Hand-over note after the visit: push-in UV LED curing unit for house-connection liners

The customer relines house drains with its own crews, runs 14 machines and pays for every repair. It wants a unit that is pushed through an inflated liner, lights it, and is drawn back at a set speed while the resin sets. We would build 100 a year.

**The job**
- Pipes DN100 to DN250, bends up to 45°, 40 m reach.
- Resin sets at 395 nm; about 200 W of LEDs are wanted.
- Pull-back adjustable up to 25 mm/s, with 400 N steady and 800 N peak, also on wet days.
- The crew must see the liner, and a stop must kill light and pull.

**What it connects to**
- The liner's DN100 adapter, with a male ISO 228 G4 thread. The liner is held at 0.3 to 0.6 bar and must never see more than 0.7.
- A site compressor: 500 l/min, up to 10 bar, DIN 3489 claw coupling.
- A 230 V socket or small generator; 450 W at most.

**Handling**
- One person rolls it over lawns. It stands in a van bay 1 m by 1 m and 1.2 m high.
- 80 kg at most in all; anything carried to the pipe by hand, 10 kg.

**Conditions**
- Outdoors up to 35 °C, in rain with the controls in use, with resin and mud about.
- The part that goes into the liner gets damaged most. One person must change it on site within ten minutes, and wearing parts should come from any dealer.

**Money and maker**
- Build cost aim: 14,000 euros.
- The maker is a small metalworking shop. It has no budget for moulds or dies, and its deburring tumbler takes pieces up to 300 mm long.

**Design reasoning**

## What the job asks of each end

The pull is the hard case: 400 N for a whole run on a wet hose. The liner's air adds a second load. At 0.7 bar it pushes the adapter off a G4 thread with 0.07 × π/4 × 113² = 700 N. At the far end, 200 W must leave a head that passes a DN100 bend.

| Choice | Taken | Rejected, and why |
|---|---|---|
| What pulls the hose | Small rollers at the liner's mouth | Driven reel: 400 N × 0.365 m = 146 N m, and the speed falls 5% from outer to inner turns |
| Where the pull is held | Separate unit screwed to the adapter | On the trolley: 64 kg grips the ground with about 310 N at a friction of 0.5, less than the pull |
| Number of nips | Two; the 800 N peak on a wet hose needs four | One: it must press the wet hose with 400 / (0.35 × 1.2) = 950 N |
| Screen | In a case lid | Open, the lid reaches over 1.35 m; a fixed screen there wouldn't fit the 1.2 m bay |

So there are three parts: a trolley with reel and cases, a retraction unit carried to the pipe, and a head on a 24 mm hose that holds air, power and data.

## Holding a wet hose

Two driven rollers stand opposite two idlers. The idlers sit in a rocker pinned midway between them, so both press alike. A knob pulls the swing arm with 570 N through disc springs. The arm's levers are 182 and 84 mm, which makes 1,235 N at the rocker, or about 600 N an idler after the opening spring's share. The waists wedge the hose by a factor of 1.2, so the grip is 2 × 600 × 1.2 × 0.35 = 500 N wet, and 860 N dry at a friction of 0.6.

The waist radius is 12 mm, so 400 N needs 4.8 N m. A 50 W, 3,000 rpm motor drives through 6:1 and a 24:1 worm:

- Speed: 3,000 / 144 = 20.8 rpm, or 26 mm/s.
- Motor torque: 4.8 / (144 × 0.9 × 0.45) = 0.08 N m, of 0.16 rated. At 800 N it is 0.165, for moments only.
- Upper roller bearing: 632 N × 60 / 34 = 1.1 kN, about half of a 6001's static rating.
- The 12 mm roller shaft: 632 N × 26 mm / 170 mm³ = 97 MPa. It turns under a pressed bearing ring, a notch factor of about 2, which makes 194 of the roughly 260 MPa that annealed 420 bears in fatigue.

The worm's 4.5° lead locks itself, so no brake is needed. An encoder on one idler measures the hose itself. If it falls behind the motor's count, the rollers are slipping, and motor and LEDs stop.

## The liner's mouth

The airlock carries the G4 thread, a split bush and a split lip seal. Bush and seal come out so that the hose's 28 mm coupling can pass. The opened arm gives 46 + 84 × sin 6.5° = 55.5 mm between axes, where the coupling needs 53.6. A throttle sets the liner's pressure, down to 0.3 bar: there 500 l/min need 0.0083 / (220 × 0.6) = 63 mm² of its 79. A relief valve starts to open at 0.62 bar. A proximity switch sees the hose's steel ferrule 8 mm before its stop.

## Cooling a 43 mm head

Eight boards of ten LEDs lie on an octagonal aluminium core, 30 mm across flats, under a quartz sleeve. Air at 500 l/min carries about 10 W/K, so 200 W warm it by 20 K. It runs through 32 drilled channels of 1.5 mm, 57 mm² in all. The head coupling's 8.5 mm air way has the same area.

Two flexible sections, each good for 60°, part the head into short rigid modules. A rope inside each takes the pull.

The coupling is its own connector: ten contacts round the air way, a key, an O-ring and a knurled ring nut. The key enters before the contacts meet. One person changes a head without tools.

## Reel and trolley

The cage holds 46 m of hose. It hangs from one side, so that the hose can leave by the open other side. Reel and hose weigh about 22 kg, taken as centred 170 mm from the nearer bearing. With 29 mm between bearings, that one carries 216 × 198.5 / 29 = 1.5 kN, well inside a 6006's static rating of about 8 kN. The reel is turned by hand against a friction pad. A motor and level wind would add cost and repairs.

Pneumatic 260 mm wheels suit lawns. The power case hangs with its floor against the frame, which keeps the width near 840 mm with the retraction unit on its tray, or 880 mm over the system cable.

## Making a hundred a year without moulds

A case mould, taken at 50,000 euros, would add 500 euros to each of the first year's machines. The cases are therefore bought and drilled.

| Pieces | Material | Process and what it asks |
|---|---|---|
| Frame, cage | Stainless 304 tube, rod, sheet | Bent, sawn, laser cut, welded in jigs; sheet over 300 mm is brushed, not tumbled |
| Switch box, tray, control and screen panels | Aluminium 5052 | Laser cut; box and tray folded; only the box is welded; the panels, 396 mm long, are brushed too |
| Gear housing, arm, posts, handle | Aluminium 6061 | Milled; the arm's two pivots reamed in one set-up; with four nips the housing passes 300 mm and is deburred by hand |
| Airlock, bearing housing, head shells | Aluminium 6061 | Turned; off-centre holes drilled or milled |
| Rollers, idlers, nipples | Stainless 303 | Turned |
| Roller shafts; worm | Stainless 420; 42CrMo4 | Turned; worm journals hardened and ground |
| Contact inserts, guide bush | Acetal | Turned; inserts drilled, half of each bush ring milled away |
| Worm wheels | Bronze | Bought from a catalogue, so no hobbing |

Bearings, seals, motor, valves, supplies, computer and screens are bought in standard sizes.

## Air and current through a turning reel

A rotary union with slip ring is screwed into the end of the reel's hollow shaft, and a splitter in the cage joins air and wires to the hose. The hose's copper loses 6.4 A × 1.24 Ω = 8 V, so the driver gives about 39 V from a 48 V supply. Plugged cables link power case, switch box and monitor case. One harness and an 8 mm pressure tube run to the retraction unit. The stop relay cuts LED and motor power but leaves the cooling air on.

## Building and mending

The frame and cage are welded first. Then come wheels, hub, cage, hose, switch box and cases. The retraction unit is built outward from its gear housing, and the head is pushed on last. The flexible sections push straight into the head's modules and are held by set screws, so no wire is twisted. The sensor board's shell slides off over slack leads.

## Check against the brief

| Target | Verdict |
|---|---|
| 40 m reach | Length met: 46 m on the reel; pushing the hose that far to be tested |
| DN100 to DN250, 45° bends | 43 mm head, 60° a section; drag to be tested. In DN250 the head lies on the pipe's floor, its axis 22 mm from it and 228 mm from the crown, which so gets at most a tenth of the light: clip-on runners must centre the head, and the pull speed there must be worked out |
| 395 nm, 200 W | Power met up to about 29 °C: 31 V × 6.4 A = 198 W; the model names no LED type yet, so 395 nm must be written into the order |
| Seeing the liner | Met: camera and lamps in the nose |
| 25 mm/s | Met up to about 29 °C: 26; above that the pull slows with the light, to 22 at 35 °C |
| 400 N steady | Met by calculation: 500 N wet, at an assumed friction of 0.35 that is to be tested |
| 800 N peak | Missed on a wet hose, which slips at about 500 N; dry, 860 N. Two more such nips must be added: 4 × 600 × 1.2 × 0.35 = 1,008 N; they make the unit 2 × 72 = 144 mm longer and about 3 kg heavier |
| G4 adapter; 0.7 bar limit | Thread met; limit to be tested with the throttle shut and the air valve held open, so that the relief valve works alone. A relief valve that only starts to open at 0.7 bar would let the liner pass it, so this one starts at 0.62 bar and is ordered to pass the compressor's 500 l/min at 0.68. There the air, reckoned at its free volume, leaves at about 330 m/s; with a flow coefficient of 0.6 it needs 0.0083 / (330 × 0.6) = 42 mm² of the bore's 79 mm². Above 0.65 bar the controller also shuts the air valve; without air the LEDs go dark, so it stops the pull too |
| 500 l/min, up to 10 bar, claw coupling | Coupling and ratings met; flow through 46 m to be tested |
| 450 W | 250 W at the LED driver's output and 98 W at 24 V leave about 100 W for losses at the steady pull, but only about 70 W at 800 N; to be measured |
| Van bay | Met with the lid shut and the head taken off: about 815 × 880 × 1,090 mm, or 920 long with the extra nips, as the wheel behind the unit lets it grow only forward |
| 80 kg; 10 kg carried | 64 and 7 kg estimated, or 67 and 10 kg with the extra nips, taken as 1.5 kg each. Guard and button then bring the unit over 10 kg, so about 1 kg must be milled out of its aluminium parts; to be weighed |
| 35 °C | Missed: the LED boards are estimated 51 K above the air, so at full light they pass our 80 °C limit above about 29 °C. The controller therefore dims them, to 198 × 45 / 51 = 175 W at 35 °C, or further if the compressor's air comes in warmer than that, and slows the pull in step, to 25 × 175 / 198 = 22 mm/s; to be measured. Would the customer accept that? |
| Rain | Gaskets, scuppers and filter louvres fitted, but the screen's panel in the lid has no gasket, and its notch for the stop button is open. The lid can't shut without that notch, so the screen itself is a type sealed all round, plug included. The retraction unit's display, motor, idler encoder and distributor, the microphone and the M16 and M25 plugs have no sealing class yet, so sealed types must be chosen; all to be tested |
| Stop kills light and pull | Met from two buttons |
| Head change in ten minutes | To be tested |
| Wearing parts from any dealer | Partly missed: bearings, lip seal and worm wheels are standard; rollers, guide bush and head are our own. Would the customer keep spares of these from us? |
| Rolled over lawns by one person | To be tested |
| 14,000 euros | Not costed: parts and hours must be summed before release; bought cases, catalogue worm wheels and a hand-turned reel serve it |

The rollers are bare, and the retraction unit has no stop button of its own. A screwed-on guard must keep fingers out of the nips, and a button on the unit must join the stop relay's chain, which takes four more cores in the harness and a larger plug than its 14-pole one at the switch box. The guard has to let the 28 mm coupling through and leave the throttle, 22 mm from the front roller, within reach. Guard and button are therefore to be laid out together with the extra nips.

Two more weak spots stay open. The coupling passes the open rollers with only 1.9 mm to spare, so the tolerances of arm, rollers and coupling must be added up. The display stands close to the handle, leaving 75 mm of free grip on that side; the longer handle that comes with the extra nips must leave a hand's breadth, about 100 mm.

The model that follows has no extra nips, roller guard, third stop button or centring runners yet, nor the milling that makes up for their weight. These, the tests of relief valve and screen, the choice of LEDs and sealed types, the sum of tolerances at the open rollers, the costing, and the customer's answers on the light at 35 °C and on spares hold up its release.

design.py (build123d, millimetres) builds the pieces and their assembly, and ends with product, the parts list, where each made piece names the folder of its shop programs. Its other words: bodies: what moves as one, the first standing still; joins: how the copies of a body hold; joints: a tree, each at 0 in the pose drawn; stops: copies that meet at the end of a range; couples: gears, screws, belts and cables; followers: pushed along until they touch; springs: their two ends; cables: drawn only; order: each copy with the way it comes from, and how far; show: about six seconds of the product at work; carries: the load of its use; yearly: how many are made in a year; spec: the ratings, loads, sizes and flows of such a product; drives: what moves each axis; tools: tool points with their payload; tolerances: datums, sizes and fits that matter, by piece. Part 1 of 6:

FILE: design.py
import math

from build123d import *


# ---------------------------------------------------------------- trolley
TUBE, TUBE_WALL = 25, 2
SEAM = 0.1  # root gap of the TIG welds
EDGE_BREAK = 0.3  # brushed round on the cut edges of plates too long for the tumbler
HORN = 6  # a coped tube ends this far from the other's axis
VENT_HOLE, VENT_AT = 3, 60  # lets the purge gas out of closed tubes
SIDE, FRONT = 190, -312
FOOT_D, FOOT_H = 50, 14
KNEE_Z, KNEE_R, LEAN = 160, 50, 37
LEG_LENGTH, STRUT_JOINT = 1105, 735  # from the knee
SHELF_BOLTS, CRUSH_D, CRUSH_WALL = (655, 695), 10, 1.5  # along the leg from the knee
GRIP_D, GRIP_LENGTH, GRIP_GUARD = 34, 185, 78
CROSS_Z, CORNER_GUSSET = 110, (45, 7, 3)  # gusset: length, height, thickness
WHEEL_D, WHEEL_W, RIM_D, WHEEL_HUB, WHEEL_BORE = 260, 85, 118, 76, 20
AXLE_Y, AXLE_Z, AXLE_HALF, TRACK = 298, WHEEL_D / 2, 210, 506
STUB_PLUG, STUB_COLLAR = 30, 4.5
STUB_END = STUB_COLLAR + WHEEL_HUB + 1
RAIL_T, RAIL_LOW, RAIL_HIGH = 3, 166, 230
RAIL_BOLTS = [(-165, 185), (-140, 185)]
WEB_T, WEB_LOW, WEB_HIGH, WEB_TOP = 6, 362, 490, 548
OUTRIGGER_LENGTH, OUTRIGGER_ANGLE, POST_AT, END_SCREW_AT = 272, 28, 155, 250
TRAY_T, TRAY_Z, TRAY_W, TRAY_FRONT, TRAY_REAR = 3, 150, 146, -262, -62
SOCKET_D, UNIT_ON_TRAY, STRAP, STRAP_SLOTS = 18, 83, (25, 1.2), (30, 136)  # the unit's axis and the strap's slots from the rail; strap: width, thickness
CARRIER_T, CARRIER_W, CARRIER_FRONT, CARRIER_REAR = 5, 30, -135, 236
AIR_T, AIR_BEND, AIR_Y, AIR_OUT, AIR_Z = 6, 9, -131, 97, 278
AIR_STUB, FILTER_AT, FILTER = 25, 13, (53, 115)  # filter: from face to face, and its bowl's drop
# The air line behind the filter; each unit's first size is from face to face, and a double nipple's hexagon lies between two
REGULATOR, FLOW_SENSOR, AIR_VALVE, LINE_HALF, NIPPLE_HEX, NIPPLE_STUB = (53, 85), (70, 50), (55, 62), 16, 8, 11
STAY_T, STAY_W, STAY_DROP, STAY_SCREWS = 4, 40, 50, 24
CLIP_ON_LEG, CLIP_ON_STRUT, CLIP_Z, CLIP_BORE = 566, 436, 136, 8.8
HOSE_CLIPS, HOSE_CLIP_BORE = (-90, 90), 14.4  # on the axle tube
CLIP_EYE, HOSE_EYE = [(TUBE + eye) / 2 + 0.8 for eye in (CLIP_BORE, HOSE_CLIP_BORE)]
GUSSET_T, GUSSET_Y, GUSSET_ANGLE, GUSSET_WING, GUSSET_DEPTH = 3, 85, 48, 160, 133
SHELF_T, SHELF_Z, SHELF_REAR = 4, 868, 142
SWIVEL_Y, SWIVEL_D, SWIVEL_H, SWIVEL_PAD, SWIVEL_PIVOT = 25, 110, 16, 3, 12
SWIVEL_TURN, STOP_R, STOP_PIN, SWIVEL_PCD = 20, 40, 8, 80
CASE_PLATE_T = 4
SWIVEL_SHIM, WAVE_FITTED = 1, 2  # the wave washer is 1.2 thick and 3 high when free

# ---------------------------------------------------------------- reel
HUB_Z, CAGE_R, CAGE_HALF, ROD, BOWS, BOW_CORNER = 420, 382, 140, 10, 8, 24
BOW_ROOT, OPEN_R = 95, 296  # the left side is open, so that the hose can leave the turning cage
RING_IN, RING_OUT, RING_T, DISC_R, DISC_T = 150, 178, 3, 140, 5
DISC_X = CAGE_HALF + ROD / 2
HOSE_D, HOSE_BORE, HOSE_REACH = 24, 14, 40000
COIL_TURNS, COIL_PITCH, COIL_LAYER = 10, 26, 19.5
COIL_R = CAGE_R - ROD / 2 - HOSE_D / 2
SHAFT_D, SHAFT_BORE, SHAFT_PILOT, SHAFT_FLANGE, SHAFT_PCD = 30, 18.5, 36, 70, 54
HUB_BEARING = (30, 55, 13)  # 6006-2RS
HUB_BEARING_AT, HUB_SPACER = 13, 16  # from the disc
HUB_LENGTH = 2 * HUB_BEARING[2] + HUB_SPACER
HOUSING_D, HOUSING_FLANGE, HOUSING_FLANGE_T, HOUSING_PCD, BOX_PCD = 72, 108, 12, 90, 80
UNION_THREAD = 15
SHAFT_END = HUB_BEARING_AT + HUB_LENGTH + 9.5
BRAKE_AT, BRAKE_BOSS, BRAKE_PAD, BRAKE_SEAT = (35, 525), 32, 24, 10
BRAKE_SPRING, BRAKE_STUD, BRAKE_TRAVEL = (10, 1.8, 24), 20, (-2, 3.5)  # spring: outside, wire, fitted length; the knob goes from seated to light
BRACKET_T, BRACKET_W, BRACKET_REACH, BRACKET_DROP = 3, 60, 150, 36
SPLITTER, SPLITTER_AT, SPLITTER_BOLTS = (56, 56, 36), 115, 36
SPLITTER_AIR, SPLITTER_WIRES, SPLITTER_TURN = (-5, 22), (16, 22), -45  # ports toward the hub: across, up
GUIDE_T, GUIDE_RING, GUIDE_STEM = 5, (35, 8), (14, 55)  # ring: bore, rod; stem: diameter, length
GUIDE_INNER, GUIDE_OUTER, GUIDE_TILT = (112, 650), (-120, 660), 15  # y and z of the hose guide's two eyes

# ---------------------------------------------------------------- switch box
BOX_T, BOX_DEPTH, COVER_T = 2, 82, 3
BOX = [(-132, -54), (-72, 58), (92, 58), (92, -54)]
BOX_X = SIDE + WEB_T / 2 + HOUSING_FLANGE_T
UNION_AT = DISC_X + DISC_T + SHAFT_END - BOX_X
BOX_SPACERS = [(-108, -41), (-62, 45), (79, 45), (79, -41)]
BOARD_AT, DRIVE_BOARD, DRIVE_BOARD_HOLES, BOARD_LIFT = (-62, -16), (60, 60), (52, 52), 8
TORQUE_PIN, TORQUE_PIN_H, UNION_KEY = (-30, 33), 25, 10
ELBOW, ELBOW_Z, PORT_Y = (12, 20), 26, 28  # the union's push-in elbow: height of the tube's axis and reach; from the box's back, and from the reel's axis
TUBE_D = 8  # the liner's pressure tube
ADAPTER_LENGTH, TRANSMITTER, TUBE_STUB = 28, (14, 26), 7
GASKET_T, GASKET_W, GASKET_SQUEEZE = 3, 8, 1
# The drive board's sockets, from its middle
SOCKETS = {"supply": (12, -24), "pressure": (26, -14), "system": (26, 1), "head": (26, 16), "motor": (-12, -24), "signals": (-6, 26)}
STOP_AT = (84, 48)  # along the sloping wall, and out from the back
BOX_PLUGS = {"monitor": (38, 58, 16), "system": (-6, 58, 25), "air": (20, 20, 21)}  # rear wall: height, out, hole
BOX_OUTLETS = {"tube": (-36, 56, 14), "harness": (42, 56, 16)}  # bottom wall: along, out, hole

# ---------------------------------------------------------------- cases
CASE_W, CASE_D, CASE_H, LID_H, CASE_WALL, CASE_R = 410, 305, 145, 45, 4, 26
LIP, LIP_H, HINGE_OUT, HINGE_X, LID_OPEN = 5, 8, 12, 120, 110
LATCH_X, LATCH_W, LATCH_OUT, LATCH_UP, LATCH_OPEN = 140, 40, 11, 22, 90
CASE_Z = SHELF_Z + SHELF_T + SWIVEL_PAD + SWIVEL_H + CASE_PLATE_T
POWER_D, POWER_Y, POWER_Z = 355, 5, 520
CASE_BOLTS, CASE_SLEEVE = [(x, y) for x in (-75, 75) for y in (-100, 100)], 12  # a steel sleeve in the floor takes each bolt's preload
SIDE_RIBS, POWER_RIB = (-78, -54, -28, -4), -148
VENT, VENT_T, VENT_ON_CASE, FAN_PITCH, FAN_T, NAME_T = 92, 5, (58, 72), 71.5, 15, 1.5
LOUVRES, LOUVRE_PITCH, LOUVRE_GAP, LOUVRE_W, VENT_SEAT, DRAIN = 10, 6.5, 3, 58, 2.5, (4, 18)  # the drain's diameter and height
PORT_ON_CASE, REAR_PORT = (-108, 70), (60, 70)
MAINS_ON_CASE, SWITCH_ON_CASE, GLAND_ON_CASE = (128, 70), (-115, 70), (60, 30)  # on the power case's rear wall, and on its lowest
BUTTON_HOLE, SWITCH_KEY, SWITCH_BLOCK, SWITCH_SHAFT = 22.3, (3.2, 13), 40, (6, 28)  # IEC 60947-5-1 mounting hole; its key's width and reach
PANEL, PANEL_T, PANEL_DOWN, SCREEN_IN = (396, 291), 2, 10, 6
PANEL_SCREWS = [(x, y) for x in (-188, 188) for y in (-70, 55)]
# The control panel lies on a frame in the case, with its screws outside the gasket
DESK_OPENING, DESK_FRAME_T, DESK_GASKET, DESK_GASKET_W = (360, 255), 5, (376, 271), 6
DESK_SCREWS = [*[(x, y) for x in (-192, 192) for y in (-70, 70)], *[(x, y) for x in (-130, 0, 130) for y in (-139.5, 139.5)]]
SCUPPER, SCUPPER_X, FLOOR_DRAIN_X, PANEL_RESET, PANEL_LEAD, GROMMET = 5, 165, 182, (160, 50), (122, 118), (5, 12, 16)  # grommet: lead, hole, flange
MONITOR, MONITOR_BODY = (265, 192), (236, 168)
MONITOR_SCREWS = [(x, y) for x in (-125, 125) for y in (-60, 60)]
PANEL_STOP, PANEL_MIC, KEYPAD_AT, KEYPAD = (160, 108), (20, 62), (-10, -50), (240, 110)
CHASSIS, CHASSIS_T, EARTH_AT = (350, 250), 3, (166, -17)
BOND_AT, BOND_STUD = (140, CASE_BOLTS[-1][1]), (6, 12)  # the frame's earth stud stands on the lower carrier bar
# Units on the chassis: middle, size, and the pitch of the two holes in the flange at each end
UNITS = {"led supply": ((-48, -40), (252, 90, 44), 34), "24 v supply": ((-48, 52), (228, 68, 39), 34), "led driver": ((132, -72), (84, 80, 45), 50), "computer": ((-50, -18), (230, 127, 41), 60)}
EAR, EAR_T = 14, 2
# EN 60715 TH 35-7.5 rail on two spacers, and DIN 43880 modules on it: place along the rail and width
DIN_AT, DIN_LENGTH, DIN_BOLTS, DIN_LIFT, DIN_W, DIN_H = (115, 40), 90, 60, 70, 35, 7.5
MODULES, MODULE_BODY, MODULE_FRONT, GUARD_T = {"stop relay": (-18.2, 45), "breaker": (22.7, 36)}, (85, 44), (45, 62), 5

# ---------------------------------------------------------------- retraction unit: x along the hose from the airlock's back
PULLER_AT, PULLER_TURN, HOSE_Z = (617, -1180), 32, 88
LOCK_D, LOCK_LENGTH, LOCK_GROOVE, LOCK_NECK, LOCK_FLAT = 132, 69, (27, 53), 118, 122
LOCK_Z = LOCK_D / 2
MOUTH_D, LOCK_WALL, CARTRIDGE_D, PASS_D, BUSH_AT, SEAL_W = 100, 24, 36, 30, 3, 7
MOUTH_SEAT, MOUTH_RELIEF, MOUTH_GASKET = 46, (114.5, 6), (112, 3)  # behind the mouth's ISO 228 G4 thread
HOME_AT, HOME_SEAT, HOME_SPOT, HOME_STUB, HOME_BODY, HOME_THREAD = 35, 51, 18, 35, 24, (12, 1)  # on the far side: along the hose, and from its axis; M12 x 1
RETAINER_D, RETAINER_BORE, RETAINER_T, RETAINER_PCD, RETAINER_NOTCH = 54, 25, 3, 44, (13, 18.5)
LOCK_BOLTS, EXHAUST_AT = [(-24, 33), (19, 33), (-24, 51)], (-38, 82)
RELIEF_AT, RELIEF_PORT, PORT_THREAD = 12.5, 42, 12  # on the far side: along the hose, and from the axis
GEAR_REAR, GEAR_NEAR, GEAR_FAR, GEAR_LOW, GEAR_TOP, GEAR_EDGE, GEAR_COVER = -214, -47, 26, 20, 58, 8, 10
ROLLERS, ROLLER_Y, ROLLER_D, ROLLER_H, PINCH = (-144, -72), 23, 32, 34, 1
WAIST_R = ROLLER_Y - HOSE_D / 2 + PINCH
WORM_Z, MODULE, TEETH, WORM_D, WORM_LENGTH, WHEEL_FACE, BACKLASH = 43, 1.25, 24, 15.9, 22, 12, 0.12
LEAD_ANGLE = math.degrees(math.asin(MODULE / WORM_D))  # 4.5 degrees: the worm locks itself and is the brake
LEAD = math.pi * MODULE / math.cos(math.radians(LEAD_ANGLE))
WORM_BEARING, ROLLER_BEARING, IDLER_BEARING = (12, 24, 6), (12, 28, 8), (8, 19, 6)  # 6901, 6001, F698
BEARINGS, END_PLAY, PIN_FIT = (WORM_BEARING, ROLLER_BEARING, IDLER_BEARING, HUB_BEARING), 0.2, 0.03  # each pair has end play; holes for pressed pins are reamed under size
WORM_SEAT, ROLLER_SEAT = [size[1] + 0.01 for size in BEARINGS[:2]]  # H7: the gear's outer rings slide in by hand
IDLER_SEAT, HUB_SEAT = [size[1] - 0.01 for size in BEARINGS[2:]]  # N7
WORM_JOURNAL, ROLLER_JOURNAL, IDLER_JOURNAL, HUB_JOURNAL = [size[0] + (0.01 if size[0] > 10 else 0.008) for size in BEARINGS]  # k5
WORM_REAR, WORM_SHOULDERS, WORM_NECK, SLEEVE_LENGTH = -212, (-170, -44), 8, 42
GEAR_FLOOR, SPACER_H, KEY = 32, 5, (4, 10)
KEYED_BORE, KEYWAY_TO, KEY_DEPTH, WHEEL_POCKET = 12.03, 7.8, 2.5, (38, 42, 12)
ROLLER_SEAT_D, KNURL_W, ANVIL_D, ANVIL_CAP = 11.98, 8, 20, 3
SHAFT_LOW = GEAR_FLOOR - ROLLER_BEARING[2]
COVER_SCREWS = [(-207, 19), (-108, 19), (-33, 19), (-193, -24), (-108, -38), (-33, -24)]
COVER_DOWELS = [(-175, -38), (-12, -38)]
MOTOR_PLATE, MOTOR_PCD, MOTOR_PILOT, MOTOR_SHAFT, MOTOR_KEY = 10, 35, 22, 8, (3, 15)
MOTOR_FACE = GEAR_REAR - MOTOR_PLATE
PLATE_BOLTS = [(-28, 30), (-28, 52), (20, 26)]
GEARHEAD, MOTOR, ENCODER_BOX, END_SHIELD = (42, 48), (40, 73), 42, 14
TYPE_PLATE, TYPE_PLATE_AT = (42, 50), 9  # length, and degrees round the motor; from the gearhead
FEET, FOOT_T, FOOT_W, FOOT_BOLT_Z, FOOT_BOLTS, PADS = (-195, -33), 5, 28, 46, (-7, 7), (-26, 36)
POST_T, POST_BOLT_Z = 15, (31, 51)
ARM_BAR, ARM_PLAY, ARM_OPEN, ARM_TIGHT = (45, 60), 0.2, 6.5, 3.5  # open, the rollers stand 55.5 apart, and the coupling needs 53.6; tight, the hose is squeezed 7.1
PIVOT, PIVOT_BOLTS, PIVOT_PIN, PIVOT_POST, FORK_T, FORK_WEB = (-24, sum(ARM_BAR) / 2), (-44, -22), 8, (-50, -14), 7, 9.5
ROCKER, ROCKER_SWING = (sum(ROLLERS) / 2, PIVOT[1]), 6  # midway between the idlers, so that both press alike
ROCKER_BLOCK, ROCKER_SCREWS = (28, 24, 43.5), [(ROCKER[0] + x, 38) for x in (-8, 8)]  # block: length, near and far face
CLAMP_POST, CLAMP_BOLTS, CLAMP_BACK, KNOB_AT, KNOB_D, KNOB_H, KNOB_CAP = (-225, -172), (-196, -180), 33, (-206, 116), 38, 20, 27
KNOB_SWING, KNOB_TRAVEL, ARM_NUT = (-7, 3), (-22, 10.5), (12, 16, 3)  # the screw's swing in the post, and its way to open and tight; the nut's shank, flange and flange's height
ARM_T, ARM_GAP = 6, 26
ARM_LOW = HOSE_Z - ARM_GAP / 2 - ARM_T
IDLER_H, IDLER_FLANGE, ENCODER_SCREWS = 22, 1.5, 13
SPRING_SEAT, SPRING_ASIDE, OPENING_SPRING = 17, sum(KNOB_SWING) / 2, (17.5, 1.1, 28)  # it stands in the middle of the screw's swing; spring: outside, wire, fitted length
THRUST_BEARING, THRUST_LENGTH, BALL_WASHER = (8.1, 21, 4), 5, (8.4, 17, 5)
DISC_STACK = (8.2, 20, 16)  # twelve DIN 2093 springs in series: 16.8 when free, 13.2 at the working 570 N
HANDLE_Y, HANDLE_REAR, HANDLE_LOW, HANDLE_TOP, HANDLE_STEP, HANDLE_SEAT, GRIP_ROUND = (-15, 5), -190, 112, 186, 8, 33, 3
HANDLE_BOLTS, HANDLE_REAR_BOLT, DISPLAY_BOLT = (6, 18), (-181, 120), (-31, 124)
DISPLAY_DOWEL = (-22, 129)
DISPLAY, DISPLAY_TILT, HOLDER_AT, HOLDER_W, HOLDER_T = (183, 112, 22), 15, (-6, -28, 148), 96, 2
HOLDER_SCREWS = [(-32, 10), (-18, 10), (-37.5, 90), (37.5, 90)]

# ---------------------------------------------------------------- head: along the hose, from the airlock's back
HOSE_REAR, FERRULE_AT, FERRULE_D, FERRULE_LENGTH, TAIL_BODY = -260, 146, 28, 20, 22
DOG_D, DOG_W, DOG_GROOVE, DOG_BITE = 22, 1.5, 2, 0.65  # the tail's collar, behind which the ferrule's lip is crimped
HOSE_END, TAIL_END = FERRULE_AT + FERRULE_LENGTH, DOG_W + DOG_GROOVE + TAIL_BODY
RING_NUT, RING_NUT_REACH, RING_NUT_LIP, COUPLING_NECK = (25, 1), 7, 2, 2.5  # M25 x 1
# The head coupling is its own connector. Its spigot enters 15 from home, its key 9.75, its thread 7, and contacts and O-ring under 4; depths are from the tail's face
SPIGOT, KEY_AT, CONTACT_FACE, COUPLING_SEAL_AT, COUPLING_KEY, KEY_SLOT = 15, 8.5, 11, 12.5, (2.5, 6), (3, 10)  # the slot's width and depth
INSERT_D, INSERT_BORE, INSERT_PIN, PIN_INSERT, SOCKET_INSERT, INSERT_DOWEL = 17, 8.5, 2.5, 6, 9, 8  # each insert is pinned 2.5 from its rear end
INSERT_OUTSIDE = INSERT_D - 0.08
CONTACT_PCD, CONTACT_D, CONTACT_PIN, CONTACT_ANGLES = 13, 1.8, (1, 3.8), [90 + side * (28 + 25 * k) for k in range(5) for side in (1, -1)]  # size 20 contacts
CONTACT_POSITION = 0.03  # the zone for each contact's hole, so that any head's ten pins enter any hose's sprung sockets
WIRE_ROOM, TAIL_ROOM, TAIL_BORE, ANCHOR_SEAT, ANCHOR_BORE = 16, 23, 11, 1, 12.5
FERRULE_LIP, KEY_SEAT = DOG_GROOVE - 0.1, COUPLING_KEY[0] - 0.02
FLEX_D, FLEX_BORE, FLEX_RIB, FLEX_BEND = 25, 17, 6, 60
# Each end of a flexible section plugs straight into its socket, so that no lead is twisted
JOINT_D, JOINT_BORE, JOINT_LENGTH, JOINT_MOUTH, JOINT_ROOM, JOINT_SCREW, JOINT_SEAL_AT = 20, 13.5, 9, 20.6, 17, 3, 6.6
COLLAR, COLLAR_D, CRIMP_D, CRIMP_LENGTH, DIMPLE_D, DIMPLE_R = 2, 23, 26.6, 13, 3.2, 8
ANCHOR_T, ANCHOR_CHORD, ROPE_D, ROPE_R, ROPE_STOP = 1.5, 3.6, 1.5, 5.9, (4, 4)
SKIRT, JOINT_DEPTH = COLLAR + CRIMP_LENGTH, JOINT_LENGTH + ANCHOR_T + 0.2
GLAND_W, GLAND_DEPTH = 2, 1.2  # 1.5 mm O-rings are squeezed 20%
HOSE_CRIMP, FLEX_CRIMP = 0.7, 0.6  # with the barbs, the ferrules squeeze the hoses' walls 20%
SENSOR_AT, SENSOR_LENGTH, SENSOR_D, SENSOR_TAPER, TIP_D, SENSOR_SEAM, SENSOR_SCREW = 282, 101, 38, 16, 29, 21, 29
SENSOR_BORE, SENSOR_SPIGOT, SENSOR_ROOM, SENSOR_SEAL_AT = 32, 19, 49, 37  # the seal lies inboard of the screws
SENSOR_MOUTH, SENSOR_RELIEF, SENSOR_CONE = 32.8, 12, 1.5  # the O-ring stands 32.6, and so passes the screw holes untouched
SENSOR_BUSH = 10
SENSOR_BOARD, SENSOR_PCD, SHELL_SINK, THERMISTOR = (30, 11), 24, 7.3, 2
IR_CAN, IR_FLANGE, IR_AT, IR_SEAT, IR_LEAD = (8.2, 3.1), (9.1, 1), 10.5, 16.2, 3  # TO-39, in the nose: from the core, and from the axis
SENSOR_PAD_R, SENSOR_PADS = 7.3, {"thermometer": 100, "hose": 262, "lamp": 280, "camera": 298, "thermistor": 316}  # the wires' pads: radius and angles
LIGHT_AT, LIGHT_D, CAP_LENGTH, CORE_LENGTH, NOSE_LENGTH, NOSE_TIP = 492, 43, 31, 34, 30, 23
GLASS_D, GLASS_BORE, GLASS_SEAT, GLASS_SEAL_AT, GLASS_PLAY = 42, 39, 5, 2.8, 0.6
GLASS_LENGTH = CORE_LENGTH + 2 * GLASS_SEAT - GLASS_PLAY
CORE_AF, FLATS, CORE_BORE, TIE_R, NTC_R = 30, 8, 9, 13.5, 6.5
CHANNEL_D, CHANNEL_R, CHANNEL_PITCH = 1.5, 9.5, 2.3  # a square of four air channels under each corner of the core
LEAD_BORE = 4  # the nose's leads nearly fill the core's sleeve, so that the air takes the channels
WIRE_SLOT, OUTLET_D, SPLICE_AT = 16, 4, 8
PLENUM_D, PLENUM_H, TIE_SEAT, CAMERA_BORE, LAMP_SEAT = 23, 4, 12, 20, 23.5
WINDOW, WINDOW_LIP = (18, 2), (16, 1)
GROOVES, GROOVE_W, GROOVE_R, GROOVE_FROM = 16, 3, 17.5, 16
LED_BOARD, LED_SCREWS, LED_PADS = (33, 11, 0.6), 27, (14.1, 4)
LAMP_RING, CAMERA = (19.6, 8.6, 1), (12, 14)

# ---------------------------------------------------------------- standard sizes
PITCH = {2: 0.4, 2.5: 0.45, 3: 0.5, 4: 0.7, 5: 0.8, 6: 1, 8: 1.25, 10: 1.5, 12: 1.75}
CLEAR = {2: 2.2, 2.5: 2.8, 3: 3.4, 4: 4.5, 5: 5.5, 6: 6.6, 8: 9}
G14_CORE, G38_CORE, G12_CORE, G4_CORE = 11.8, 15, 19, 110.3
G18, G14, G38, G12, G4 = (9.73, 0.907), (13.16, 1.337), (16.66, 1.337), (20.96, 1.814), (113.03, 2.309)  # ISO 228 G1/8, G1/4, G3/8, G1/2 and G4: diameter, pitch
ON_FLOOR = (Align.CENTER, Align.CENTER, Align.MIN)
X, Y, Z = Vector(1, 0, 0), Vector(0, 1, 0), Vector(0, 0, 1)


def sin(degrees):
    return math.sin(math.radians(degrees))


def cos(degrees):
    return math.cos(math.radians(degrees))


def ring_of(radius, count, first=0):
    return [(radius * cos(first + 360 * k / count), radius * sin(first + 360 * k / count)) for k in range(count)]


def corners_of(width, depth):
    return [(x * width / 2, y * depth / 2) for x in (-1, 1) for y in (-1, 1)]


def on_leg(length):
    """y and z of the leg's axis, that far up from the knee."""
    return FRONT + length * sin(LEAN), KNEE_Z + length * cos(LEAN)


STRUT_LENGTH = math.dist((AXLE_Y, AXLE_Z), on_leg(STRUT_JOINT))
STRUT_LEAN = math.degrees(math.asin((AXLE_Y - on_leg(STRUT_JOINT)[0]) / STRUT_LENGTH))


def behind_leg(z):
    return FRONT + ((z - KNEE_Z) * sin(LEAN) + TUBE / 2 + SEAM) / cos(LEAN), z


def before_strut(z):
    return AXLE_Y - ((z - AXLE_Z) * sin(STRUT_LEAN) + TUBE / 2 + SEAM) / cos(STRUT_LEAN), z


# ================================================================ sketches and features that many pieces share
def outline(points, plane=Plane.XY):
    """A polygon; a third number rounds that corner."""
    with BuildSketch() as sketch:
        Polygon(*[p[:2] for p in points], align=None)
        for x, y, radius in (p for p in points if len(p) == 3):
            fillet(sketch.vertices().sort_by_distance((x, y, 0))[0], radius)
    face = sketch.sketch.face()
    return plane * (face if face.normal_at().Z > 0 else -face)


def half_section(points):
    """(radius, height) round the section of a turned piece; a third number chamfers that corner."""
    corners = []
    for before, here, after in zip(points[-1:] + points[:-1], points, points[1:] + points[:1]):
        spot = Vector(*here[:2])
        cut = [spot + (Vector(*other[:2]) - spot).normalized() * here[2] for other in (before, after)] if len(here) == 3 else [spot]
        corners += [(p.X, p.Y) for p in cut]
    return outline(corners, Plane.XZ)


def tube_section(bore, outside, length, edge=0.3):
    return half_section([(bore / 2, 0, edge), (outside / 2, 0, edge), (outside / 2, length, edge), (bore / 2, length, edge)])


def lipped_section(bore, outside, length, lip, width, edge=0.3):
    return half_section([(bore / 2, 0, edge), (outside / 2, 0, edge), (outside / 2, length, edge), (lip / 2, length, edge), (lip / 2, length - width), (bore / 2, length - width)])


def bore(spots, toward, profile):
    """Cuts holes of that half section (radius, depth) from each spot, in the direction toward."""
    tool = Solid.revolve(half_section([(0, 0), *profile]), 360, Axis.Z)
    add([Plane(spot, z_dir=toward) * tool for spot in spots], mode=Mode.SUBTRACT)


def drill(spots, toward, d, depth, sink=None, counterbore=None):
    mouth = [(sink / 2, 0), (d / 2, (sink - d) / 2)] if sink else [(d / 2, 0)]
    if counterbore:
        mouth = [(counterbore[0] / 2, 0), (counterbore[0] / 2, counterbore[1]), (d / 2, counterbore[1])]
    bore(spots, toward, [*mouth, (d / 2, depth), (0, depth)])


def tap(spots, toward, d, grip, pitch=None):
    """A blind thread for a screw that goes grip deep, with its core hole and the drill's point."""
    pitch = pitch or PITCH[d]
    core, depth = round(d - pitch, 1) / 2, grip + 1.5 * pitch
    bore(spots, toward, [(d / 2, 0), (d / 2, depth), (core, depth), (core, depth + 2 * pitch), (0, depth + 2 * pitch + 0.364 * core)])


def fold(start, end, thickness, angle, on=Plane.XY, radius=None):
    """Adds the bend at a sheet's edge, and gives the plane that the flange lies on: x along the edge, y outward (left of start to end)."""
    a, b, radius = on.from_local_coords(start), on.from_local_coords(end), radius or thickness
    along, up = (b - a).normalized(), on.z_dir
    axis = Axis(a + up * (thickness + radius if angle > 0 else -radius), along if angle > 0 else -along)
    edge = Face(Wire.make_polygon([a, b, b + up * thickness, a + up * thickness]))
    add(Solid.revolve(edge, abs(angle), axis))
    turned = lambda point: Vector(Vertex(point).rotate(axis, abs(angle)))
    return Plane(turned(a), x_dir=along, z_dir=turned(a + up) - turned(a))


def rod_along(path, d, wall=None):
    """The section that is swept along a bent rod or tube."""
    with BuildSketch(Plane(path @ 0, z_dir=path % 0)) as section:
        Circle(d / 2)
        if wall:
            Circle(d / 2 - wall, mode=Mode.SUBTRACT)
    return section.sketch


def bent_line(points, radius):
    with BuildLine() as line:
        FilletPolyline(*points, radius=radius)
    return line.wire()


def facing(spot, direction, x=None):
    return Plane(spot, x_dir=x, z_dir=direction).location


# ================================================================ standard parts
def make_screw(kind, d, length):
    """ISO 4762 cap, ISO 7380 button, ISO 10642 countersunk, ISO 7045 pan and ISO 4026 set screws."""
    r, tip = d / 2, min(0.12 * d, 0.6)
    if kind == "cap":
        head, key = {2.5: 4.5, 3: 5.5, 4: 7, 5: 8.5, 6: 10, 8: 13}[d] / 2, 0.8 * d
        profile, top = [(r, 0), (head, 0), (head, d, 0.1 * d)], d
    elif kind == "button":
        head, key, top = {3: 5.7, 4: 7.6, 5: 9.5, 6: 10.5, 8: 14}[d] / 2, 0.62 * d, 0.55 * d
        profile = [(r, 0), (head, 0), (head, 0.15 * top), (0.88 * head, 0.5 * top), (0.68 * head, 0.8 * top), (0.45 * head, top)]
    elif kind == "sunk":
        profile, key, top = [(r, -0.62 * d), (1.12 * d, 0)], 0.62 * d, 0
    elif kind == "pan":
        profile, key, top = [(r, 0), (d, 0), (d, 0.35 * d), (0.6 * d, 0.8 * d)], 0.6 * d, 0.8 * d
    else:
        profile, key, top = [(r, 0)], 0.5 * d, 0
    with BuildPart() as screw:
        revolve(half_section([(0, -length), (r, -length, tip), *profile, (0, top)]), Axis.Z)
        with BuildSketch(Plane.XY.offset(top)):
            RegularPolygon(key / 2, 6, major_radius=False)
        extrude(amount=-(0.55 if kind == "cap" else 0.35) * d, mode=Mode.SUBTRACT)
    return screw.part


def make_nut(d, flats, height, collar=0):
    with BuildPart() as nut:
        with BuildSketch():
            RegularPolygon(flats / 2, 6, major_radius=False)
        extrude(amount=height)
        if collar:
            Cylinder(0.47 * flats, height + collar, align=ON_FLOOR)
        Hole(d / 2)
    return nut.part


def make_ring(inside, outside, height):
    with BuildPart() as ring:
        Cylinder(outside / 2, height, align=ON_FLOOR)
        Hole(inside / 2)
    return ring.part


def make_cable_tie(d, width=4.8, strap=1.2):
    """Pulled tight round a bundle, its tail cut off."""
    with BuildPart() as tie:
        with BuildSketch():
            Circle(d / 2 + strap)
            with Locations((0, -d / 2 - 2.5)):
                RectangleRounded(7, 5, 1)
            Circle(d / 2, mode=Mode.SUBTRACT)
        extrude(amount=width / 2, both=True)
    return tie.part


def make_pin(d, length):
    with BuildPart() as pin:
        revolve(half_section([(0, 0), (d / 2, 0, d / 10), (d / 2, length, d / 10), (0, length)]), Axis.Z)
    return pin.part


def ball_row(size, play=0):
    """The balls, which hold the two rings together, are drawn as one ring"""
    return Pos(0, 0, size[2] / 2) * Solid.make_torus((size[0] + size[1]) / 4, (size[1] - size[0]) / 7 + play)


def make_inner_ring(size):
    with BuildPart() as ring:
        add(make_ring(size[0], size[0] + 0.36 * (size[1] - size[0]), size[2]))
        add(ball_row(size))
    return ring.part


def make_outer_ring(size, flange=0):
    inside = size[1] - 0.36 * (size[1] - size[0])
    with BuildPart() as ring:
        revolve(tube_section(inside, size[1], size[2]), Axis.Z)
        if flange:
            add(make_ring(inside, size[1] + 3, flange))
        add(ball_row(size, 0.05), mode=Mode.SUBTRACT)
    return ring.part


def make_blank(piece, bore_d, lip=None):
    """A ferrule before it is crimped: the same metal round a wider bore; lip is the bore and width of the lip at its end"""
    length, (lip_d, lip_w) = piece.bounding_box().size.Z, lip or (bore_d, 0)
    outside = round(math.sqrt(bore_d ** 2 + (4 * piece.volume / math.pi - lip_w * (bore_d ** 2 - lip_d ** 2)) / length), 1)
    with BuildPart() as blank:
        revolve(tube_section(bore_d, outside, length) if not lip else lipped_section(bore_d, outside, length, lip_d, lip_w), Axis.Z)
    return blank.part


def make_o_ring(inside, cord):
    with BuildPart() as ring:
        Torus((inside + cord) / 2, cord / 2)
    return ring.part


def make_key():
    with BuildPart() as key:
        with BuildSketch():
            SlotOverall(KEY[1], KEY[0])
        extrude(amount=KEY[0])
    return key.part


def make_fitting(thread, stub, body, length, passage=0):
    """A bought gland, socket or pipe fitting: threaded stub under z = 0, hexagon, ribbed nut and tail."""
    with BuildPart() as fitting:
        revolve(half_section([(0, -stub), (thread / 2, -stub, 0.6), (thread / 2, 0), (0.42 * body, 0), (0.42 * body, 6), (body / 2, 6, 0.6), (body / 2, 0.62 * length, 0.6),
                              (0.42 * body, 0.62 * length), (0.42 * body, 0.85 * length), (0.34 * body, length), (0, length)]), Axis.Z)
        with BuildSketch():
            RegularPolygon(0.48 * body, 6, major_radius=False)
        extrude(amount=4)
        if passage:
            Hole(passage / 2)
    return fitting.part


def make_spring(size):
    return make_ring(size[0] - 2 * size[1], size[0], size[2])


def make_knob(d, height, thread, stud, lobes, cap=0):
    """A bought knob with its stud toward -z; a seam runs round its cap."""
    with BuildPart() as knob:
        revolve(half_section([(0, -stud), (thread / 2, -stud, 0.6), (thread / 2, 0), (0.28 * d, 0), (0.28 * d, 0.3 * height), (d / 2, 0.4 * height), (d / 2, height, 2), (0, height)]), Axis.Z)
        with PolarLocations(d / 2 + 0.6 * d / lobes, lobes):
            Cylinder(d / lobes, height, align=ON_FLOOR, mode=Mode.SUBTRACT)
        if cap:
            add(Pos(0, 0, height - 1) * make_ring(cap, cap + 1.6, 1), mode=Mode.SUBTRACT)
    return knob.part


# ================================================================ trolley
def make_leg():
    """Foot, sloping post and handle in one tube; the origin lies under the foot."""
    top = on_leg(LEG_LENGTH)
    path = bent_line([(0, 0, FOOT_H), (0, 0, KNEE_Z), (0, top[0] - FRONT, top[1])], KNEE_R)
    with BuildPart() as leg:
        sweep(rod_along(path, TUBE, TUBE_WALL), path)
        drill([(TUBE, on_leg(s)[0] - FRONT, on_leg(s)[1]) for s in SHELF_BOLTS], -X, CRUSH_D + 2 * SEAM, 2 * TUBE)
    return leg.part


def make_crush_sleeve():
    """Welded through the leg, so that a shelf bolt clamps solid metal"""
    return make_ring(CRUSH_D - 2 * CRUSH_WALL, CRUSH_D, TUBE)


def coped_tube(length, far_end=None):
    """A tube along x, coped about z at x = 0 and, if far_end gives the other tube's direction, at x = length."""
    with BuildPart() as tube:
        with BuildSketch(Plane.YZ.offset(HORN)):
            Circle(TUBE / 2)
            Circle(TUBE / 2 - TUBE_WALL, mode=Mode.SUBTRACT)
        extrude(amount=length - HORN + (TUBE if far_end else 0))
        drill([(0, 0, TUBE)], -Z, TUBE, 2 * TUBE)
        if far_end:
            across = (X - far_end * far_end.X).normalized()
            split(bisect_by=Plane(X * length - across * HORN, z_dir=across), keep=Keep.BOTTOM)
            drill([X * length - far_end * 2 * TUBE], far_end, TUBE, 4 * TUBE)
            drill([(VENT_AT, 0, -TUBE / 2)], Z, VENT_HOLE, TUBE / 2)
    return tube.part


def make_strut():
    return coped_tube(STRUT_LENGTH, Vector(cos(LEAN + STRUT_LEAN), -sin(LEAN + STRUT_LEAN), 0))


def make_cross_tube():
    return coped_tube(2 * SIDE, Z)


def make_outrigger():
    """The screw under its end keeps the tray post from sliding off."""
    with BuildPart() as outrigger:
        add(coped_tube(OUTRIGGER_LENGTH))
        drill([(END_SCREW_AT, 0, -TUBE / 2)], Z, 4, TUBE)  # M4 through both walls
    return outrigger.part


def make_corner_gusset():
    """Blends a level tube into the leg; x runs along that tube and y away from it, both from the tubes' axes."""
    (length, height, thickness), root = CORNER_GUSSET, TUBE / 2 + SEAM
    with BuildPart() as gusset:
        with BuildSketch():
            with Locations((root, root)):
                add(outline([(0, 0), (length, 0), (length, 1.5), (0.45 * length, 2.5, 80), (0, height)]))
        extrude(amount=thickness)
    return gusset.part


def make_axle_tube():
    with BuildPart() as tube:
        with BuildSketch(Plane.YZ):
            Circle(TUBE / 2)
            Circle(TUBE / 2 - TUBE_WALL, mode=Mode.SUBTRACT)
        extrude(amount=AXLE_HALF, both=True)
        drill([(0, 0, -TUBE / 2)], Z, VENT_HOLE, TUBE / 2)
    return tube.part


def make_stub_axle():
    """Plugs the axle tube and carries a wheel"""
    plug, journal = TUBE / 2 - TUBE_WALL - 0.15, WHEEL_BORE / 2 - 0.1
    with BuildPart() as stub:
        revolve(half_section([(0, -STUB_PLUG), (plug, -STUB_PLUG, 1), (plug, 0), (14, 0), (14, STUB_COLLAR), (journal, STUB_COLLAR), (journal, STUB_END, 1), (0, STUB_END)]), Axis.Z)
        tap([(0, 0, STUB_END)], -Z, 8, 14)
    return stub.part


def make_side_rail():
    with BuildPart() as rail:
        extrude(outline([behind_leg(RAIL_LOW), before_strut(RAIL_LOW), before_strut(RAIL_HIGH), behind_leg(RAIL_HIGH)]), RAIL_T)
        fillet(rail.edges().filter_by(Plane.XY), EDGE_BREAK)
        with Locations(*RAIL_BOLTS):
            Hole(CLEAR[6] / 2)
    return rail.part


def make_hub_web():
    """Carries the reel between leg and strut, and stands on the right rail."""
    stand = [(-148, RAIL_HIGH), (-72, RAIL_HIGH), (-72, 250, 20), (30, 305, 30), (45, WEB_LOW, 15)]
    with BuildPart() as web:
        extrude(outline([*stand, before_strut(WEB_LOW), before_strut(WEB_HIGH), (85, WEB_HIGH, 15), (70, WEB_TOP, 15), behind_leg(WEB_TOP), behind_leg(WEB_LOW), (-55, WEB_LOW, 8), (-112, 290, 60)]), WEB_T)
        with BuildSketch():  # window that lightens the web
            with Locations((125, 426)):
                RectangleRounded(100, 70, 15)
        extrude(amount=WEB_T, mode=Mode.SUBTRACT)
        fillet(web.edges().filter_by(Plane.XY), EDGE_BREAK)
        with Locations((0, HUB_Z)):
            Hole(HOUSING_D / 2 + 0.15)
            with PolarLocations(HOUSING_PCD / 2, 4, 45):
                Hole(6 / 2)  # M6
        with Locations(BRAKE_AT):
            Hole(10.1)
    return web.part


def make_carrier_bar():
    """Two of them hold the power case on the left frame"""
    with BuildPart() as bar:
        extrude(outline([(x, y * CARRIER_W / 2, 6) for x, y in ((CARRIER_FRONT, -1), (CARRIER_REAR, -1), (CARRIER_REAR, 1), (CARRIER_FRONT, 1))]), CARRIER_T)
        fillet(bar.edges().filter_by(Plane.XY), EDGE_BREAK)
        with Locations(*[(POWER_Y + x, 0) for x, y in CASE_BOLTS if y > 0]):
            Hole(CLEAR[6] / 2)
    return bar.part


TRAY_MIDDLE = (TRAY_FRONT + TRAY_REAR) / 2


def make_tray():
    """The retraction unit rides on it, its airlock forward: its tapered feet wedge in four sockets, and a strap goes through its handle. x = 0 is the rail's outer face."""
    inner, length = 2 * TRAY_T, TRAY_REAR - TRAY_FRONT
    with BuildPart() as tray:
        extrude(outline([(inner, TRAY_FRONT), (inner + TRAY_W, TRAY_FRONT), (inner + TRAY_W, TRAY_REAR), (inner, TRAY_REAR)]), TRAY_T)
        wall = fold((inner, TRAY_FRONT), (inner, TRAY_REAR), TRAY_T, 90)
        extrude(outline([(0, 0), (length, 0), (length, 44, 6), (0, 44, 6)], wall), TRAY_T)
        rim = fold((inner + TRAY_W, TRAY_REAR), (inner + TRAY_W, TRAY_FRONT), TRAY_T, 90)
        extrude(outline([(0, 0), (length, 0), (length, 11, 4), (0, 11, 4)], rim), TRAY_T)
        drill([(0, y, z - TRAY_Z) for y, z in RAIL_BOLTS], X, CLEAR[6], TRAY_T)
        drill([(POST_AT * cos(OUTRIGGER_ANGLE) - RAIL_T / 2, FRONT + POST_AT * sin(OUTRIGGER_ANGLE), 0)], Z, CLEAR[6] + 1, TRAY_T)
        drill([(UNIT_ON_TRAY + y, TRAY_MIDDLE + x - sum(FEET) / 2, 0) for x in FEET for y in PADS], Z, SOCKET_D, TRAY_T)
        with BuildSketch():
            with Locations(*[(x, TRAY_MIDDLE) for x in STRAP_SLOTS]):
                SlotCenterToCenter(STRAP[0], 4, rotation=90)
        extrude(amount=TRAY_T, mode=Mode.SUBTRACT)
    return tray.part


def make_strap():
    """Through both slots; while the unit is away it is drawn tight and doubled back on itself"""
    (width, thick), (near, far) = STRAP, STRAP_SLOTS
    with BuildPart() as strap:
        with BuildSketch(Plane.XZ):
            add(outline([(near + 2 - thick, -thick, 1), (far - 2 + thick, -thick, 1), (far - 2 + thick, TRAY_T + 4 * thick, 2), (near + 2 - thick, TRAY_T + 4 * thick, 2)]))
            add(outline([(near + 2, 0), (far - 2, 0), (far - 2, TRAY_T), (near + 2, TRAY_T)]), mode=Mode.SUBTRACT)
        extrude(amount=width / 2 - 0.5, both=True)
    return strap.part


def make_tray_post():
    """Slides on the outrigger and props the tray's corner."""
    top = TRAY_Z - CROSS_Z
    with BuildPart() as post:
        revolve(half_section([(0, -22), (20, -22, 2), (20, 25, 1), (7, 25), (7, top, 0.5), (0, top)]), Axis.Z)
        drill([(-20, 0, 0)], X, TUBE + 0.3, 40)
        tap([(0, 0, top)], -Z, 6, 9)
        drill([(0, 0, -22)], Z, 6, 22)  # M6 set screw
    return post.part


def make_air_bracket():
    """Holds the air inlet under the power case; 150 N on the claw coupling stress its neck with about 70 MPa. x and y are the trolley's y and z"""
    low, high = 171, 215
    with BuildPart() as bracket:
        extrude(outline([(-180, low, 6), (AIR_Y, low), (AIR_Y, high), (-180, high, 6)]), AIR_T)
        with Locations(*RAIL_BOLTS):
            Hole(CLEAR[6] / 2)
        arm = fold((AIR_Y, high), (AIR_Y, low), AIR_T, -90, radius=AIR_BEND)
        up, out = high - AIR_Z, AIR_OUT - AIR_BEND
        extrude(outline([(0, 0), (high - low, 0), (high - low, 30, 20), (up + 10, out + 24, 15), (up - 24, out + 24, 15), (up - 24, out - 24, 15), (0, 20, 10)], arm), AIR_T)
        drill([arm.from_local_coords((up, out))], arm.z_dir, G12[0] + 0.5, AIR_T)
    return bracket.part


def make_right_gusset():
    """Bolts to the leg; its wing runs forward and inward under the shelf."""
    low = SHELF_Z - GUSSET_DEPTH
    with BuildPart() as gusset:
        extrude(outline([(GUSSET_Y, SHELF_Z), (GUSSET_Y, low), (GUSSET_Y + 5, low), (GUSSET_Y + 5, low - 12, 3), (62, 680, 10), (88, 660, 10), (124, 712, 20), (SHELF_REAR - 4, SHELF_Z)]), GUSSET_T)
        with Locations(*[on_leg(s) for s in SHELF_BOLTS]):
            Hole(CLEAR[6] / 2)
        wing = fold((GUSSET_Y, low), (GUSSET_Y, SHELF_Z), GUSSET_T, -GUSSET_ANGLE)
        extrude(outline([(0, 0), (GUSSET_DEPTH, 0), (GUSSET_DEPTH, GUSSET_WING), (GUSSET_DEPTH - 14, GUSSET_WING, 6), (GUSSET_DEPTH - 16, 52, 60), (0, 14, 3)], wing), GUSSET_T)
    return gusset.part


def make_left_gusset():
    with BuildPart() as gusset:
        add(make_right_gusset())
        mirror(about=Plane.XY.offset(GUSSET_T / 2), mode=Mode.REPLACE)
    return gusset.part


def make_shelf():
    """The origin is the case swivel's axis."""
    half, rear = SIDE - TUBE / 2 + 4, SHELF_REAR - SWIVEL_Y
    with BuildPart() as shelf:
        extrude(outline([(half, rear, 6), (-half, rear, 6), (-half, 54, 10), (-48, -66, 40), (48, -66, 40), (half, 54, 10)]), SHELF_T)
        fillet(shelf.edges().filter_by(Plane.XY), EDGE_BREAK)
        Hole(SWIVEL_PIVOT / 2 + 0.15)
        with BuildSketch():  # the stop pin's slot
            SlotArc(Edge.make_circle(STOP_R, start_angle=90 - SWIVEL_TURN + 0.4, end_angle=90 + SWIVEL_TURN - 0.4), STOP_PIN + 0.6)
        extrude(amount=SHELF_T, mode=Mode.SUBTRACT)
    return shelf.part


def make_swivel_pad():
    with BuildPart() as pad:
        Cylinder(SWIVEL_D / 2, SWIVEL_PAD, align=ON_FLOOR)
        Hole(SWIVEL_PIVOT / 2 + 0.25)
        with Locations((0, STOP_R)):
            Hole(STOP_PIN / 2 + 0.25)
    return pad.part


def make_swivel_hub():
    with BuildPart() as hub:
        revolve(half_section([(5, 0), (SWIVEL_D / 2, 0, 1), (SWIVEL_D / 2, SWIVEL_H, 1), (5, SWIVEL_H)]), Axis.Z)  # M10
        drill([(0, STOP_R, 0)], Z, STOP_PIN - PIN_FIT, SWIVEL_H)
        drill([(x, y, 0) for x, y in ring_of(SWIVEL_PCD / 2, 4, 45)], Z, 4, SWIVEL_H)  # M4
    return hub.part


def make_case_plate():
    """Between the swivel and the monitor case"""
    x, y = CASE_BOLTS[-1]
    quarter = [(x + 15, y + 15, 12), (x - 20, y + 15, 12), (25, 62, 20)]
    half = [(62, 30, 20), (x + 15, y - 20, 12), *quarter]
    half += [(-a, b, r) for a, b, r in half[::-1]]
    with BuildPart() as plate:
        extrude(outline(half + [(-a, -b, r) for a, b, r in half]), CASE_PLATE_T)
        with Locations(*CASE_BOLTS):
            Hole(CLEAR[6] / 2)
        drill([(a, b, CASE_PLATE_T) for a, b in ring_of(SWIVEL_PCD / 2, 4, 45)], -Z, CLEAR[4], CASE_PLATE_T, sink=9)
    return plate.part


SHOULDER = SHELF_T + SWIVEL_PAD + SWIVEL_SHIM + WAVE_FITTED


def make_shoulder_screw():
    with BuildPart() as screw:
        revolve(half_section([(0, -SHOULDER - 14), (5, -SHOULDER - 14, 0.6), (5, -SHOULDER), (SWIVEL_PIVOT / 2, -SHOULDER), (SWIVEL_PIVOT / 2, 0), (9, 0), (9, 9, 0.8), (0, 9)]), Axis.Z)
        with BuildSketch(Plane.XY.offset(9)):
            RegularPolygon(3, 6, major_radius=False)
        extrude(amount=-5, mode=Mode.SUBTRACT)
    return screw.part


def make_tube_plug(head, height):
    """A ribbed foot or end plug; z = 0 is the tube's end."""
    inside = TUBE / 2 - TUBE_WALL + 0.4
    with BuildPart() as plug:
        revolve(half_section([(0, -height), (head / 2, -height, height / 6), (head / 2, 0, height / 2.5), (inside, 0), (inside, 18, 1), (0, 18)]), Axis.Z)
    return plug.part

def make_grip():
    """Sack truck grip with its knuckle guard toward +x; z = 0 is the tube's end."""
    top, low = 6, 6 - GRIP_LENGTH
    with BuildPart() as grip:
        revolve(half_section([(0, top), (GRIP_D / 2, top, 4), (GRIP_D / 2, low + 16), (GRIP_D / 2 + 4, low + 10), (GRIP_D / 2 + 4, low, 1.5), (0, low)]), Axis.Z)
        with BuildSketch(Plane.XZ):
            add(outline([(0, top - 4), (0, low), (GRIP_GUARD + 4, low + 6, 22), (GRIP_GUARD + 4, -62, 25), (GRIP_D / 2, top - 6)]))
            add(outline([(0, top - 12), (0, low + 7), (GRIP_GUARD - 3, low + 13, 15), (GRIP_GUARD - 3, -65, 18), (GRIP_D / 2, top - 16)]), mode=Mode.SUBTRACT)
        extrude(amount=8, both=True)
        drill([(0, 0, low)], Z, TUBE - 0.8, -low)
    return grip.part


def make_clip(eye=CLIP_BORE):
    """Stainless spring clip with a cable eye."""
    with BuildPart() as clip:
        with BuildSketch():
            Circle(TUBE / 2 + 0.8)
            with Locations(((TUBE + eye) / 2 + 0.8, 0)):
                Circle(eye / 2 + 0.8)
                Circle(eye / 2, mode=Mode.SUBTRACT)
            Circle(TUBE / 2, mode=Mode.SUBTRACT)
            with Locations((-TUBE / 2, 0)):
                Rectangle(TUBE, 0.8 * TUBE, mode=Mode.SUBTRACT)
        extrude(amount=6, both=True)
    return clip.part


def make_tyre():
    r, half, bead = WHEEL_D / 2, WHEEL_W / 2, RIM_D / 2 - 6
    with BuildPart() as tyre:
        with BuildSketch(Plane.XZ):
            add(outline([(bead, -30), (RIM_D / 2 + 1, -30), (80, -half, 30), (r, -half, 28), (r, half, 28), (80, half, 30), (RIM_D / 2 + 1, 30), (bead, 30)]))
            add(outline([(bead + 6, -24), (80, 5 - half, 25), (r - 8, 5 - half, 22), (r - 8, half - 5, 22), (80, half - 5, 25), (bead + 6, 24)]), mode=Mode.SUBTRACT)
            with Locations((r, -9), (r, 9)):
                Rectangle(6, 3, mode=Mode.SUBTRACT)
        revolve(axis=Axis.Z)
        for side in (-1, 1):  # tread blocks on the shoulders
            with Locations(Pos(0, 0, side * 30) * Rot(0, 0, 3 * side)):
                with PolarLocations(r, 30):
                    add(Rot(0, -side * 32, 0) * Solid.make_box(14, 5, 34).moved(Pos(-7, -2.5, -17)), mode=Mode.SUBTRACT)
    return tyre.part


def make_rim():
    bead, hub = RIM_D / 2 - 6, WHEEL_HUB / 2
    side = [(RIM_D / 2, 35), (RIM_D / 2 - 7, 35), (bead - 8, 14), (19, 14), (18, hub), (WHEEL_BORE / 2, hub)]
    with BuildPart() as rim:
        revolve(half_section([(bead, 30), (RIM_D / 2, 30), *side, *[(a, -b) for a, b in side[::-1]], (RIM_D / 2, -30), (bead, -30)]), Axis.Z)
        with PolarLocations(34, 6):
            Box(34, 4, 58)
    return rim.part


def make_ball_valve():
    """G1/2 ball valve along z, its bulkhead stub under z = 0 and its stem toward +x."""
    with BuildPart() as valve:
        revolve(half_section([(0, -AIR_STUB), (G12[0] / 2, -AIR_STUB, 1), (G12[0] / 2, 0), (13, 0), (13, 18), (16, 22), (16, 46), (13, 50), (13, 66), (0, 66)]), Axis.Z)
        with BuildSketch(Plane.XY, Plane.XY.offset(54)):
            RegularPolygon(13.5, 6, major_radius=False)
        extrude(amount=12)
        with BuildSketch(Plane.YZ):
            with Locations((0, 34)):
                Circle(7)
        extrude(amount=22)
        with Locations(facing((22, 0, 34), X)):  # stem and nut
            Cylinder(4, 12, align=ON_FLOOR)
            with Locations((0, 0, 9.05)):
                Cylinder(6.5, 3, align=ON_FLOOR)
        drill([(0, 0, 66)], -Z, G12[0], 15)
        Hole(7.5)
    return valve.part


def make_valve_lever():
    with BuildPart() as lever:
        with BuildSketch(Plane.YZ.offset(22)):
            with Locations((0, 34)):
                Circle(9)
            with Locations((20, 34)):
                Rectangle(40, 12)
            with Locations((62, 34)):
                RectangleRounded(56, 20, 8)
            with Locations((0, 34)):
                Circle(4.05, mode=Mode.SUBTRACT)
        extrude(amount=9)
    return lever.part


def air_ports(length):
    """A G1/2 port at each end of a unit of the air line, which lies along z."""
    for face, way in ((0, Z), (length, -Z)):
        drill([Z * face], way, G12[0], 14)


def air_head(width):
    with BuildSketch(Plane.XZ.offset(LINE_HALF)) as head:
        with Locations((0, width / 2)):
            RectangleRounded(width, width, 10)
    return head.sketch


def make_air_filter():
    """Filter and water separator; its bowl hangs toward +y"""
    width, drop = FILTER
    with BuildPart() as air_filter:
        extrude(air_head(width), -46)
        with Locations(facing((0, 30, width / 2), Y)):
            add(Solid.revolve(outline([(0, 0), (22, 0), (22, drop - 42, 12), (6, drop - 42), (6, drop - 30), (0, drop - 30)], Plane.XZ), 360, Axis.Z))
        air_ports(width)
    return air_filter.part


def make_regulator():
    """Its knob hangs toward +y and locks when pushed in; the gauge looks outward, toward +x"""
    width, drop = REGULATOR
    with BuildPart() as regulator:
        extrude(air_head(width), -46)
        with Locations(facing((0, 30, width / 2), Y)):
            Cylinder(19, drop - 55, align=ON_FLOOR)
        with Locations(facing((0, drop - 25, width / 2), Y)):
            add(make_knob(36, 25, 12, 5, 12))
        with Locations(facing((width / 2, 4, width / 2), X)):
            Cylinder(15, 9, align=ON_FLOOR)
        air_ports(width)
    return regulator.part


def make_flow_sensor():
    """Its underside, toward +y, is screwed to the stay"""
    length, height = FLOW_SENSOR
    with BuildPart() as sensor:
        with BuildSketch():
            with Locations((0, LINE_HALF - height / 2)):
                RectangleRounded(2 * LINE_HALF, height, 3)
        extrude(amount=length)
        air_ports(length)
        drill([(0, LINE_HALF, (length + way * STAY_SCREWS) / 2) for way in (-1, 1)], -Y, 4, 8)
    return sensor.part
